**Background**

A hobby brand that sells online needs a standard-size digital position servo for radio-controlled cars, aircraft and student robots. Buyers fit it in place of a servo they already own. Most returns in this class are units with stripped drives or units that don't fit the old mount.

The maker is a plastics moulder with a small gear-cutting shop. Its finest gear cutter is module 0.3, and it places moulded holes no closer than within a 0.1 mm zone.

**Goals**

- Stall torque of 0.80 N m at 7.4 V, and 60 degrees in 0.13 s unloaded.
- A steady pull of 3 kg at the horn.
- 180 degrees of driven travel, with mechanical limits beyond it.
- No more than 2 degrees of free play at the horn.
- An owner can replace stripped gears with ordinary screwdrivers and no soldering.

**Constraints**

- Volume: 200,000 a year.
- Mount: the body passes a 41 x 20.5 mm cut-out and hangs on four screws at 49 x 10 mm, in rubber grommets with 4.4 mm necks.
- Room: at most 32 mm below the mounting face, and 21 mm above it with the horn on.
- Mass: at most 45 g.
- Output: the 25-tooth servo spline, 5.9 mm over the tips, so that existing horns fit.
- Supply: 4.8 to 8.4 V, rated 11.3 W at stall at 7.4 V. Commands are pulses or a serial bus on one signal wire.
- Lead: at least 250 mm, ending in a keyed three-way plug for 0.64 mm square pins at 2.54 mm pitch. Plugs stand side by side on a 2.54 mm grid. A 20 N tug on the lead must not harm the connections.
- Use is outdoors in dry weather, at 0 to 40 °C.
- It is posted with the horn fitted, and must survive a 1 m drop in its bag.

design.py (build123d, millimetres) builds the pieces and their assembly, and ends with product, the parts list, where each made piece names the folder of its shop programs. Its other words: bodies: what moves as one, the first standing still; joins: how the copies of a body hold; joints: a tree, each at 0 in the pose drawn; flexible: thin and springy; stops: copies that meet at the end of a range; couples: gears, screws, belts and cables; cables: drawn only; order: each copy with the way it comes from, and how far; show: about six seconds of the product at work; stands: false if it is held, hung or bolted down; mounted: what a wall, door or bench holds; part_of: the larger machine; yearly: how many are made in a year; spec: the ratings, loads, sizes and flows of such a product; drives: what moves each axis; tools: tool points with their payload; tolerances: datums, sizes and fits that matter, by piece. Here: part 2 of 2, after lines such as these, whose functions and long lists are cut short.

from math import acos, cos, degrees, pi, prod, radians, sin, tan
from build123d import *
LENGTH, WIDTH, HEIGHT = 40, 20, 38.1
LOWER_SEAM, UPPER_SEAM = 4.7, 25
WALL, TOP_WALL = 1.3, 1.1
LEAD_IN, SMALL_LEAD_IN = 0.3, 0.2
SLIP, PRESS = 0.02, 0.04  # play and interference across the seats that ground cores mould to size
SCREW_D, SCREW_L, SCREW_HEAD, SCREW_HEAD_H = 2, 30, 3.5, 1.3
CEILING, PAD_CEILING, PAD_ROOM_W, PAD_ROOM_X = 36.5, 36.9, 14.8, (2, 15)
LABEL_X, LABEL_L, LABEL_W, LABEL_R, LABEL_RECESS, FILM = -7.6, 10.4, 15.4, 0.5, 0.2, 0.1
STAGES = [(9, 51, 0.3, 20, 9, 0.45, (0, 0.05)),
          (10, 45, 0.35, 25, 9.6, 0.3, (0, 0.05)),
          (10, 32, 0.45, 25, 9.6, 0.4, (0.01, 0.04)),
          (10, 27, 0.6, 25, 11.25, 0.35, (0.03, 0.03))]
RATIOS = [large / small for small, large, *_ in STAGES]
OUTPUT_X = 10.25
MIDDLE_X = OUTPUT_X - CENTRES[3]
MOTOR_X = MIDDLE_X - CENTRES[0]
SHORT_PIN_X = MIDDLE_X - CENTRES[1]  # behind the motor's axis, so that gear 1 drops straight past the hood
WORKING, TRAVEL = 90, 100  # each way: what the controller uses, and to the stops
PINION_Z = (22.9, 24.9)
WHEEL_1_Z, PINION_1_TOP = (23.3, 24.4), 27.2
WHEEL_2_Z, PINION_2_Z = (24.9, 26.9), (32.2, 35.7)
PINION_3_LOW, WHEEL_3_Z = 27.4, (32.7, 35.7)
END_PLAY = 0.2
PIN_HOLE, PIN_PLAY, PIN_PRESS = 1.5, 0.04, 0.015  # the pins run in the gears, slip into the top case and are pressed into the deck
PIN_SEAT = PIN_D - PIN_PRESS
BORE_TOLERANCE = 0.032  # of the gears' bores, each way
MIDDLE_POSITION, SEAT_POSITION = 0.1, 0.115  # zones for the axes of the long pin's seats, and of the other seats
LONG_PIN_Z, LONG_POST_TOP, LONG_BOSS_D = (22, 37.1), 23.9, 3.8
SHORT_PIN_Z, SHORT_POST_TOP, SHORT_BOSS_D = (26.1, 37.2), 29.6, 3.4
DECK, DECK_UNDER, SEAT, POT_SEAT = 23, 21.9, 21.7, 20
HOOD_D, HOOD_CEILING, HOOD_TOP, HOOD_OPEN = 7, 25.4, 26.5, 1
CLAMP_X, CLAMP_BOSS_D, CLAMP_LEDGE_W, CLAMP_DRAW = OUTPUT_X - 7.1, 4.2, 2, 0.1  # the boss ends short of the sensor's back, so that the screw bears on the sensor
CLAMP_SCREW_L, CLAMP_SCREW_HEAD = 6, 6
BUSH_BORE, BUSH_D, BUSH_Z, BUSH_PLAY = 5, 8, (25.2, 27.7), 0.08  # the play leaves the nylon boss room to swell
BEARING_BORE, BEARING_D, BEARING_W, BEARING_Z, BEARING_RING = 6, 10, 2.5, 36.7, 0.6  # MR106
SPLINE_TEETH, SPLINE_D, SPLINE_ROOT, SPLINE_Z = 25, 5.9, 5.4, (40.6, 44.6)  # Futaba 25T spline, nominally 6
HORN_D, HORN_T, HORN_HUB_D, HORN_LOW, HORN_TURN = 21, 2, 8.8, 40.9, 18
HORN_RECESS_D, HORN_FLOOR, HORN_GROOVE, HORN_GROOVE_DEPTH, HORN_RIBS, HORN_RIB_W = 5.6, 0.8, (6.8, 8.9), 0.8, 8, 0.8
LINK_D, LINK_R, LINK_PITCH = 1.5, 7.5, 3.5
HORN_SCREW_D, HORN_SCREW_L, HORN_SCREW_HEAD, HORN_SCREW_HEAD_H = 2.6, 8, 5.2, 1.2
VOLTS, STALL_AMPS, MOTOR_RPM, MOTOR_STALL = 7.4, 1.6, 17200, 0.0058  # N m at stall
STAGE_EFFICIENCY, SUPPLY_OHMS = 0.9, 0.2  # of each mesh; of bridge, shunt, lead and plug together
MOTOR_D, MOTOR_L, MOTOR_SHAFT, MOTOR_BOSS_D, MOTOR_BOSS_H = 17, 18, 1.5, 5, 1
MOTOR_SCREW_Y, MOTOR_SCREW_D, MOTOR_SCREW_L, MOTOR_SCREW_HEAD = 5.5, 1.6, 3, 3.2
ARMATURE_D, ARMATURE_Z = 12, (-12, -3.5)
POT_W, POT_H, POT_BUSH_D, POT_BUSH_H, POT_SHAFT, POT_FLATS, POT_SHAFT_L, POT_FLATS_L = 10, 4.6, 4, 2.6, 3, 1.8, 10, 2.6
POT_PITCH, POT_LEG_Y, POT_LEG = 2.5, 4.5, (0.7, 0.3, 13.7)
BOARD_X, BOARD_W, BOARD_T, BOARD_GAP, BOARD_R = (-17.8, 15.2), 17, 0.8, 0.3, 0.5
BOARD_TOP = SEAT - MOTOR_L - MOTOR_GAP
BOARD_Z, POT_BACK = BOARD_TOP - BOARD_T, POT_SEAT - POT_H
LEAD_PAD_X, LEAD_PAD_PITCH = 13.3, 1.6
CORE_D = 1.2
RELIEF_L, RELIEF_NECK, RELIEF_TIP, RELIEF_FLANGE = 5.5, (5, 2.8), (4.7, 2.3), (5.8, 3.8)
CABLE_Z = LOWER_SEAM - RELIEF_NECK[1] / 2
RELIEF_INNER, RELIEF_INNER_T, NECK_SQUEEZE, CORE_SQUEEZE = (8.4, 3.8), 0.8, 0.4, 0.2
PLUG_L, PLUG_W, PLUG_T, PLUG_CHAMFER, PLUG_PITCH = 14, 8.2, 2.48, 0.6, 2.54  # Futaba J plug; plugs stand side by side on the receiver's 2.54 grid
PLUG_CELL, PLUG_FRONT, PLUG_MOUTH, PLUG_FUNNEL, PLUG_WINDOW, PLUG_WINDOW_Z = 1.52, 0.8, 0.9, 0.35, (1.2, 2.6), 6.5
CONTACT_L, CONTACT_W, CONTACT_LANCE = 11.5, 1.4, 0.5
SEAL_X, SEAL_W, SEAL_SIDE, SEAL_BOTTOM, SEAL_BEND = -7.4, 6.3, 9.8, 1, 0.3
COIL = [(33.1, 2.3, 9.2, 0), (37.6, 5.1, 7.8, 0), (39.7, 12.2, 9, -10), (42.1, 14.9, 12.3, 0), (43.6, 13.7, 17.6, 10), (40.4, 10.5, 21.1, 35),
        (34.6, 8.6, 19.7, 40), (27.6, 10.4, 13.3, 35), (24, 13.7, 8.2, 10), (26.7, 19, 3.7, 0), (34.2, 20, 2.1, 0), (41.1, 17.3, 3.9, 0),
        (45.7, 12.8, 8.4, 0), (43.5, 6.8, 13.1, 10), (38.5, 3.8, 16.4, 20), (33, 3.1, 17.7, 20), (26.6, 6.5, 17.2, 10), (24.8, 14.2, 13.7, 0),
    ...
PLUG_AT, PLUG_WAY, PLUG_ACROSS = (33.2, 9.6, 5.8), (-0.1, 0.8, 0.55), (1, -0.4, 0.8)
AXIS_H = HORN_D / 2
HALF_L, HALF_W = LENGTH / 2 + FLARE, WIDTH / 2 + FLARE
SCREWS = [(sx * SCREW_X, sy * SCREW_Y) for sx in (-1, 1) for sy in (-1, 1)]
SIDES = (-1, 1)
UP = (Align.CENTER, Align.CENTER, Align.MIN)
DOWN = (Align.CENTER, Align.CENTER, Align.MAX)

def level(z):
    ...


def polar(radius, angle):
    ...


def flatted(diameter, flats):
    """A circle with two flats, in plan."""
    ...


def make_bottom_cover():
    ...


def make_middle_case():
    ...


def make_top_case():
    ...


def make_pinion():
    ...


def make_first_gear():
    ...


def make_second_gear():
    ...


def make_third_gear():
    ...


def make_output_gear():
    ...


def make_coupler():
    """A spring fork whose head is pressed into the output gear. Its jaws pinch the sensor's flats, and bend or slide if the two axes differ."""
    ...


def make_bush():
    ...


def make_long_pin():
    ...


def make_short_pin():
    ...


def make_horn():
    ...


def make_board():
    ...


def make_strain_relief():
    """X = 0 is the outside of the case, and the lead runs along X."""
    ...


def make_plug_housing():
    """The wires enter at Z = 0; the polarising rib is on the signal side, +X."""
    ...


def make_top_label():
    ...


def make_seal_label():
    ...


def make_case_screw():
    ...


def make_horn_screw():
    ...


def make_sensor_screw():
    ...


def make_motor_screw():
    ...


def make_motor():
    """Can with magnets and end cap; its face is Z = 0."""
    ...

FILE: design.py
def make_motor_rotor():
    """Shaft, three-pole armature and commutator."""
    with BuildPart() as rotor:
        with Locations((0, 0, -MOTOR_L + END_PLAY)):
            Cylinder(MOTOR_SHAFT / 2, MOTOR_L - END_PLAY + PINION_Z[1] - SEAT, align=UP)
        chamfer(rotor.edges().group_by(Axis.Z)[-1], 0.15)
        with BuildSketch(level(ARMATURE_Z[0])):
            Circle(ARMATURE_D / 2)
            with PolarLocations(ARMATURE_D / 2, 3):
                Rectangle(ARMATURE_D * 0.6, 1.4, mode=Mode.SUBTRACT)
        extrude(amount=ARMATURE_Z[1] - ARMATURE_Z[0])
        with Locations((0, 0, ARMATURE_Z[0])):
            Cylinder(MOTOR_SHAFT, MOTOR_L + ARMATURE_Z[0] - 2 - END_PLAY, align=DOWN)
    return rotor.part


def make_potentiometer():
    """Its face is Z = 0; three stiff, pointed legs reach down through the board."""
    with BuildPart() as pot:
        with BuildSketch():
            RectangleRounded(POT_W, POT_W, 0.8)
        extrude(amount=-POT_H)
        chamfer(pot.edges().group_by(Axis.Z)[-1], LEAD_IN)
        Cylinder(POT_BUSH_D / 2, POT_BUSH_H, align=UP)
        chamfer(pot.edges().group_by(Axis.Z)[-1], SMALL_LEAD_IN)
        with Locations((0, POT_LEG_Y, -POT_H)):
            with GridLocations(POT_PITCH, 0, 3, 1):
                Box(*POT_LEG, align=DOWN)
        chamfer(pot.edges().group_by(Axis.Z)[0].filter_by(Axis.Y), SMALL_LEAD_IN)
        Cylinder(POT_SHAFT / 2 + SLIP, 2 * POT_BUSH_H, mode=Mode.SUBTRACT)
    return pot.part


def make_potentiometer_shaft():
    shoulder = POT_SHAFT_L - POT_FLATS_L
    with BuildPart() as shaft:
        with Locations((0, 0, END_PLAY - POT_BUSH_H)):
            Cylinder(POT_SHAFT / 2, shoulder + POT_BUSH_H - END_PLAY, align=UP)
        with BuildSketch(level(shoulder)):
            add(flatted(POT_SHAFT, POT_FLATS))
        extrude(amount=POT_FLATS_L)
        chamfer(shaft.edges().group_by(Axis.Z)[-1], LEAD_IN)
    return shaft.part


def make_bearing_inner_ring():
    with BuildPart() as ring:
        Cylinder(BEARING_BORE / 2 + BEARING_RING, BEARING_W, align=UP)
        Cylinder(BEARING_BORE / 2, BEARING_W, align=UP, mode=Mode.SUBTRACT)
    return ring.part


def make_bearing_outer_ring():
    """Outer ring, balls and cage as one ring"""
    with BuildPart() as ring:
        Cylinder(BEARING_D / 2, BEARING_W, align=UP)
        chamfer(ring.edges().filter_by(GeomType.CIRCLE), 0.15)
        Cylinder(BEARING_BORE / 2 + BEARING_RING + SLIP, BEARING_W, align=UP, mode=Mode.SUBTRACT)
        with Locations((0, 0, 0), (0, 0, BEARING_W)):
            Cylinder(BEARING_D / 2 - BEARING_RING, 0.4, mode=Mode.SUBTRACT)
    return ring.part


def make_contact():
    """Female crimp contact for a 0.64 square pin, in the plug's coordinates."""
    front, half = PLUG_L - PLUG_FRONT, CONTACT_W / 2
    with BuildPart() as contact:
        with Locations((0, 0, front)):
            Box(CONTACT_W, CONTACT_W, CONTACT_L, align=DOWN)
            Box(0.64, 0.64, CONTACT_L / 2, align=DOWN, mode=Mode.SUBTRACT)
        with Locations((0, 0, front - CONTACT_L)):
            Cylinder(CORE_D / 2, CONTACT_L / 3, align=UP, mode=Mode.SUBTRACT)
        with BuildSketch(Plane.YZ):
            Polygon((half, PLUG_WINDOW_Z + END_PLAY), (half + CONTACT_LANCE, PLUG_WINDOW_Z + END_PLAY), (half, PLUG_WINDOW_Z + 2), align=None)
        extrude(amount=0.4, both=True)
    return contact.part


# ---------------------------------------------------------------- Assembly

LYING = Pos(0, 0, AXIS_H) * Rot(-90, 0, 0)
ON_MOTOR, ON_SHORT_PIN, ON_MIDDLE, ON_OUTPUT = (LYING * Pos(x, 0, 0) for x in (MOTOR_X, SHORT_PIN_X, MIDDLE_X, OUTPUT_X))
PLUG_PLANE = Plane(origin=PLUG_AT, x_dir=Vector(PLUG_WAY).cross(Vector(PLUG_ACROSS)).cross(Vector(PLUG_WAY)), z_dir=PLUG_WAY)
PLUG = Location(PLUG_PLANE)
ALONG, TOP_SIDE, BOTTOM_SIDE = [1, 0, 0], [0, 1, 0], [0, -1, 0]


def at(x, y, z):
    """A point of the case, on the floor's axes."""
    return [x, z, AXIS_H - y]


def lead_core(k):
    """One core of the lead, from its pad on the board to its contact: -1 is ground, 0 supply, 1 signal."""
    inside = [*(at(x, k * LEAD_PAD_PITCH, BOARD_TOP + CORE_D / 2) for x in (LEAD_PAD_X, BOARD_X[1] - END_PLAY)),
              *(at(x, k * CORE_D, CABLE_Z) for x in (HALF_L - WALL - RELIEF_INNER_T, HALF_L + RELIEF_L))]
    middle = [Vector(at(HALF_L + RELIEF_L, 0, CABLE_Z)), *(Vector(point[:3]) for point in COIL), Vector(PLUG_AT)]
    way = [Vector(inside[-1])]
    for before, here, after, (*_, twist) in zip(middle, middle[1:], middle[2:], COIL):
        heading = (after - before).normalized()
        upright = (Vector(0, 0, 1) - heading * heading.Z).normalized()
        way.append(here - upright.rotate(Axis((0, 0, 0), heading), twist) * k * CORE_D)
    plug = [PLUG_PLANE.from_local_coords((k * PLUG_PITCH, 0, z)) for z in (0, PLUG_L - PLUG_FRONT - CONTACT_L + 2)]
    way.append(plug[0])
    return [*(["case", point, ALONG] for point in inside),
            *(["case", list(here), list((after - before).normalized())] for before, here, after in zip(way, way[1:], way[2:])),
            *(["case", list(point), list(PLUG_PLANE.z_dir)] for point in plug)]


def hinge(name, x, **more):
    return {"name": name, "type": "hinge", "on": "case", "moves": name, "at": at(x, 0, DECK), "axis": TOP_SIDE, **more}


def put(*copies, side, travel):
    return {"put": list(copies), "from": side, "travel": travel}


def made(folder, material, finish, **more):
    return {"folder": folder, "material": material, "finish": finish, **more}


def located(*seats):
    """Limits on the places of a case's round seats, each given by X, a height and its diameter; the seam and the first two are the datums."""
    skins = [[x, diameter / 2, z] for x, z, diameter in seats]
    return {"datums": [[0, (WIDTH - TOP_WALL) / 2, UPPER_SEAM], *skins[:2]],
            "features": [{"at": skin, "position": MIDDLE_POSITION if skin[0] == MIDDLE_X else SEAT_POSITION} for skin in skins]}


def forming_thread(diameter, pitch, start, end):
    return [{"male": True, "d": diameter, "pitch": -pitch, "from": [0, 0, -start], "to": [0, 0, -end]}]


if __name__ == "__main__":
    case_screw, motor_screw, contact = make_case_screw(), make_motor_screw(), make_contact()
    assembly = Compound(children=[
        LYING * make_middle_case(),  # Middle case-1
        LYING * make_top_case(),  # Top case-1
        LYING * make_bottom_cover(),  # Bottom cover-1
        *[LYING * Pos(x, y, SCREW_HEAD_H) * Rot(180, 0, 30) * case_screw for x, y in SCREWS],  # Case screw
        ON_MOTOR * Pos(0, 0, SEAT) * make_motor(),  # Motor-1
        ON_MOTOR * Pos(0, 0, SEAT) * make_motor_rotor(),  # Motor rotor-1
        *[ON_MOTOR * Pos(0, s * MOTOR_SCREW_Y, DECK) * motor_screw for s in SIDES],  # Motor screw
        ON_MOTOR * make_pinion(),  # Pinion-1
        ON_MIDDLE * Pos(0, 0, LONG_PIN_Z[0]) * make_long_pin(),  # Long pin-1
        ON_SHORT_PIN * Pos(0, 0, SHORT_PIN_Z[0]) * make_short_pin(),  # Short pin-1
        ON_MIDDLE * make_first_gear(),  # First gear-1
        ON_SHORT_PIN * make_second_gear(),  # Second gear-1
        ON_MIDDLE * make_third_gear(),  # Third gear-1
        ON_OUTPUT * make_output_gear(),  # Output gear-1
        ON_OUTPUT * make_bush(),  # Bush-1
        ON_OUTPUT * make_coupler(),  # Coupler-1
        ON_OUTPUT * Pos(0, 0, BEARING_Z) * make_bearing_inner_ring(),  # Bearing inner ring-1
        ON_OUTPUT * Pos(0, 0, BEARING_Z) * make_bearing_outer_ring(),  # Bearing outer ring-1
        ON_OUTPUT * make_horn(),  # Horn-1
        ON_OUTPUT * Pos(0, 0, SPLINE_Z[1] + HORN_FLOOR) * make_horn_screw(),  # Horn screw-1
        ON_OUTPUT * Pos(0, 0, POT_SEAT) * make_potentiometer(),  # Potentiometer-1
        ON_OUTPUT * Pos(0, 0, POT_SEAT) * make_potentiometer_shaft(),  # Potentiometer shaft-1
        LYING * Pos(CLAMP_X, 0, POT_BACK) * Rot(180, 0, 0) * make_sensor_screw(),  # Sensor screw-1
        LYING * Pos(0, 0, BOARD_Z) * make_board(),  # Board-1
        LYING * Pos(HALF_L, 0, CABLE_Z) * make_strain_relief(),  # Strain relief-1
        PLUG * make_plug_housing(),  # Plug housing-1
        *[PLUG * Pos(k * PLUG_PITCH, 0, 0) * contact for k in (-1, 0, 1)],  # Contact
        LYING * Pos(LABEL_X, 0, HEIGHT - LABEL_RECESS) * make_top_label(),  # Top label-1
        LYING * Pos(SEAL_X, 0, 0) * make_seal_label(),  # Seal label-1
    ])

RATIO = prod(RATIOS)  # 220:1
AT_MOTOR = VOLTS / (VOLTS + SUPPLY_OHMS * STALL_AMPS)  # share of the supply that bridge and lead leave at stall
STALL = round(MOTOR_STALL * AT_MOTOR * RATIO * STAGE_EFFICIENCY ** len(STAGES), 2)  # 0.80 N m, 8.2 kgf cm
SPEED = round(MOTOR_RPM * 6 / RATIO)  # unloaded: 468 degrees a second, 0.128 s for 60
MOTOR = f"brushed three-pole DC motor {MOTOR_D} x {MOTOR_L}, {VOLTS} V, {MOTOR_RPM} rpm, {STALL_AMPS} A and {MOTOR_STALL * 1000:.1f} mN m at stall, plastic end cap, varistor ring"
POTENTIOMETER = "servo potentiometer 5k linear, 10 mm square, 220 deg, shaft 3 with two flats, long solder legs"
BEARING = "ball bearing MR106, open, 6 x 10 x 2.5"

product = {
    "name": "Standard digital RC servo",
    "yearly": 200000,
    "pieces": {
        "Top case": made("top_case", "PA6-GF30", "#2b2b2f plastic"),
        "Middle case": made("middle_case", "PA6-GF30", "#17171a plastic"),
        "Bottom cover": made("bottom_cover", "PA6-GF30", "#222226 plastic"),
        "Pinion": made("pinion", "brass C360", "brass"),
        "First gear": made("first_gear", "PEEK", "#c9b89a plastic"),
        "Second gear": made("second_gear", "PA6-GF30", "#ecebe2 plastic"),
        "Third gear": made("third_gear", "PA6-GF30", "#ecebe2 plastic"),
        "Output gear": made("output_gear", "PA6-GF30", "black plastic"),
        "Long pin": made("long_pin", "bearing steel 100Cr6", "steel"),
        "Short pin": made("short_pin", "bearing steel 100Cr6", "steel"),
        "Bush": made("bush", "sintered bronze", "bronze"),
        "Coupler": made("coupler", "acetal (POM)", "white plastic", flexible=True),
        "Horn": made("horn", "PA6-GF30", "#1c1c1f plastic"),
        "Board": made("board", "FR4", "green plastic"),
        "Strain relief": made("strain_relief", "TPE", "black rubber"),
        "Plug housing": made("plug_housing", "PA6", "black plastic"),
        "Top label": made("top_label", "PET", "black plastic", flexible=True),
        "Seal label": {"bought": "self-adhesive seal label 6.3 x 20, off the roll", "material": "PET", "finish": "white plastic", "grams": 0.02, "flexible": True},
        "Motor": {"bought": MOTOR, "material": "steel", "finish": "zinc steel", "grams": 10.2,
                  "threads": [{"male": False, "d": MOTOR_SCREW_D, "pitch": 0.35, "from": [0, s * MOTOR_SCREW_Y, 0], "to": [0, s * MOTOR_SCREW_Y, -2.4]} for s in SIDES]},
        "Motor rotor": {"bought": MOTOR, "material": "steel", "finish": "steel", "grams": 4.6},
        "Potentiometer": {"bought": POTENTIOMETER, "material": "PBT", "finish": "black plastic", "grams": 0.8},
        "Potentiometer shaft": {"bought": POTENTIOMETER, "material": "brass", "finish": "brass", "grams": 0.6},
        "Bearing inner ring": {"bought": BEARING, "material": "steel", "finish": "steel", "grams": 0.2},
        "Bearing outer ring": {"bought": BEARING, "material": "steel", "finish": "steel", "grams": 0.4},
        "Case screw": {"bought": "cross-recessed pan-head tapping screw 2 x 30, head 3.5 x 1.3, 9 threaded, nickel plated", "material": "steel", "finish": "nickel", "grams": 0.7,
                       "threads": forming_thread(SCREW_D, 0.63, SCREW_L - 9, SCREW_L)},
        "Horn screw": {"bought": "servo horn screw 2.6 x 8, cross-recessed, tapping, low head 5.2, black", "material": "steel", "finish": "blackened steel", "grams": 0.4,
                       "threads": forming_thread(HORN_SCREW_D, 0.9, 0, HORN_SCREW_L)},
        "Sensor screw": {"bought": "cross-recessed washer-head tapping screw 2 x 6, head 6, zinc plated", "material": "steel", "finish": "zinc steel", "grams": 0.25,
                         "threads": forming_thread(SCREW_D, 0.63, 0, CLAMP_SCREW_L)},
        "Motor screw": {"bought": "ISO7045 M1.6x3"},  # bought with a thread-locking patch
        "Contact": {"bought": "female crimp contact, 2.54 pitch, for 0.64 square pins, 3 A", "material": "phosphor bronze", "finish": "gold", "grams": 0.06},
    },
    "bodies": {
        "case": ["Middle case-1"],
        "output": ["Output gear-1", "Bush-1", "Coupler-1", "Bearing inner ring-1", "Potentiometer shaft-1", "Horn-1", "Horn screw-1"],
        "third gear": ["Third gear-1"],
        "second gear": ["Second gear-1"],
        "first gear": ["First gear-1"],
        "rotor": ["Motor rotor-1", "Pinion-1"],
    },
    "joins": [
        ["Pinion-1", "Motor rotor-1", "press"],
        ["Long pin-1", "Middle case-1", "press"],  # each of these five is pressed home against a floor or shoulder
        ["Short pin-1", "Middle case-1", "press"],
        ["Bearing outer ring-1", "Top case-1", "press"],
        ["Bush-1", "Output gear-1", "press"],
        ["Coupler-1", "Output gear-1", "press"],
        ["Coupler-1", "Potentiometer shaft-1", "clamp"],  # about 2.3 N a jaw, which carries 5 mN m against the wiper's 1
        ["Horn-1", "Output gear-1", "press"],  # a taper that the screw draws tight, and that pulls off by hand
        ["Board-1", "Motor-1", "solder"],
        ["Board-1", "Potentiometer-1", "solder"],
        ["Top label-1", "Top case-1", "glue"],  # both labels are self-adhesive
        ["Seal label-1", "Bottom cover-1", "glue"],
        ["Seal label-1", "Middle case-1", "glue"],
        *[[f"Contact-{n}", "Plug housing-1", "snap"] for n in (1, 2, 3)],
    ],
    "joints": [
        hinge("output", OUTPUT_X, range=[-TRAVEL, TRAVEL]),
        hinge("third gear", MIDDLE_X),
        hinge("second gear", SHORT_PIN_X),
        hinge("first gear", MIDDLE_X),
        hinge("rotor", MOTOR_X),
    ],
    "stops": [{"joint": "output", "at": s * TRAVEL, "between": ["Output gear-1", "Top case-1"]} for s in SIDES],
    "couples": [
        {"follows": "third gear", "drive": "output", "ratio": -RATIOS[3], "between": ["Third gear-1", "Output gear-1"]},
        {"follows": "second gear", "drive": "third gear", "ratio": -RATIOS[2], "between": ["Second gear-1", "Third gear-1"]},
        {"follows": "first gear", "drive": "second gear", "ratio": -RATIOS[1], "between": ["First gear-1", "Second gear-1"]},
        {"follows": "rotor", "drive": "first gear", "ratio": -RATIOS[0], "between": ["Pinion-1", "First gear-1"]},
    ],
    "drives": [{"joint": "output", "by": ["Motor-1", "Motor rotor-1"], "rated": round(STALL / 3, 2), "peak": STALL, "speed": SPEED, "brake": False}],
    "tools": [{"on": "Horn-1", "at": at(OUTPUT_X + polar(LINK_R, HORN_TURN)[0], polar(LINK_R, HORN_TURN)[1], SPLINE_Z[1] + HORN_T), "payload_kg": 3}],
    # Rails. VBAT: 4.8 to 8.4 V from the receiver, 1.5 A at stall, on the red and black cores (26 AWG, contacts 3 A) to J1.2 and J1.1.
    #        +3V3: 10 mA from the regulator U2, for the controller U1 and the potentiometer.
    # Motor: H-bridge Q1 to Q4 (12 A) behind the gate driver U3. It drives or brakes, and no state of U1's outputs shorts the supply.
    #        Its current returns through the shunt R1, which U1 reads. The motor's tags are soldered in at M1.
    # Potentiometer: its legs are soldered in at RV1, wiper to U1's converter. Command: pulses or serial bus on the white core to J1.3, through R2 and clamp D1.
    # There is no holding brake, fuse or stop button: the host cuts VBAT.
    # U1's program, which closes the loop, holds the current to 1.55 A and cuts the drive back in a long stall, is no part of this design
    "cables": [{"d": CORE_D, "finish": finish, "through": lead_core(k)} for k, finish in ((-1, "black plastic"), (0, "#c8182c plastic"), (1, "white plastic"))],
    "order": [
        {"put": ["Middle case-1"]},
        put("Long pin-1", "Short pin-1", side=TOP_SIDE, travel=15),
        put("Potentiometer-1", "Potentiometer shaft-1", side=BOTTOM_SIDE, travel=35),
        put("Sensor screw-1", side=BOTTOM_SIDE, travel=25),
        {"group": "drive", "steps": [
            {"put": ["Motor-1", "Motor rotor-1"]},
            put("Pinion-1", side=TOP_SIDE, travel=6)]},
        put("@drive", side=BOTTOM_SIDE, travel=30),
        put("Motor screw-1", "Motor screw-2", side=TOP_SIDE, travel=20),
        put("Board-1", side=BOTTOM_SIDE, travel=6),  # with its lead on; tags and legs stand out of the case, and are soldered from outside
        put("First gear-1", side=TOP_SIDE, travel=18),  # each gear is greased and dropped on its pin in view
        put("Second gear-1", side=TOP_SIDE, travel=18),
        {"group": "shaft", "steps": [
            {"put": ["Output gear-1"]},
            put("Coupler-1", side=BOTTOM_SIDE, travel=10),
            put("Bush-1", side=BOTTOM_SIDE, travel=6)]},
        put("@shaft", side=TOP_SIDE, travel=18),  # on the centred sensor's flats, with the stop tab toward the cable end
        put("Third gear-1", side=TOP_SIDE, travel=20),
        {"group": "top", "steps": [
            {"put": ["Top case-1"]},
            put("Bearing inner ring-1", "Bearing outer ring-1", side=BOTTOM_SIDE, travel=16)]},  # pressed in by its outer ring
        put("@top", side=TOP_SIDE, travel=22),  # it slips over shaft and pins, and lifts off again without the gears
        put("Strain relief-1", side=BOTTOM_SIDE, travel=8),  # it is on the lead already, threaded on before soldering
        put("Bottom cover-1", side=BOTTOM_SIDE, travel=10),
        put(*[f"Case screw-{n}" for n in (1, 2, 3, 4)], side=BOTTOM_SIDE, travel=35),
        put("Top label-1", side=TOP_SIDE, travel=10),
        put("Seal label-1", side=[0, -1, 1], travel=10),
        put("Horn-1", side=TOP_SIDE, travel=8),
        put("Horn screw-1", side=TOP_SIDE, travel=12),
        {"group": "plug", "steps": [
            {"put": ["Plug housing-1"]},
            put("Contact-1", "Contact-2", "Contact-3", side=list(-PLUG_PLANE.z_dir), travel=15)]},
        put("@plug", side=[0, 0, 1], travel=20),
    ],
    "show": [{"move": {"output": angle}, "seconds": seconds} for angle, seconds in ((WORKING, 1.2), (-WORKING, 2), (45, 1.2), (-30, 0.9), (0, 0.7))],
    # Ground core pins are brought to size and place on first shots; the gear train is measured from the seam and the long pin
    "tolerances": {
        "Middle case": located((MIDDLE_X, DECK, PIN_SEAT), (OUTPUT_X, BUSH_Z[0] + 1, BUSH_BORE - BUSH_PLAY), (SHORT_PIN_X, HOOD_TOP + 1, PIN_SEAT),
                               (MOTOR_X, SEAT + LEAD_IN, MOTOR_BOSS_D + SLIP)),
        "Top case": located((MIDDLE_X, CEILING, PIN_HOLE), (OUTPUT_X, BEARING_Z + 1, BEARING_D - PRESS), (SHORT_PIN_X, CEILING, PIN_HOLE)),
        **{gear: {"features": [{"at": [0, 0, z], "d": PIN_HOLE, "size": [-BORE_TOLERANCE, BORE_TOLERANCE]}]}
           for gear, z in (("First gear", WHEEL_1_Z[1]), ("Second gear", PINION_2_Z[0]), ("Third gear", WHEEL_3_Z[0]))},
    },
    "stands": False,
    "mounted": ["Top case-1"],  # by its tabs
    "part_of": "radio-controlled model",
    "spec": {
        "grams": 39,
        "volts": VOLTS,
        "watts": round(VOLTS * STALL_AMPS * AT_MOTOR, 1),  # at stall; about 4 at the steady load
        "loads": [{"joint": "output", "newton_metres": STALL}],
    },
}
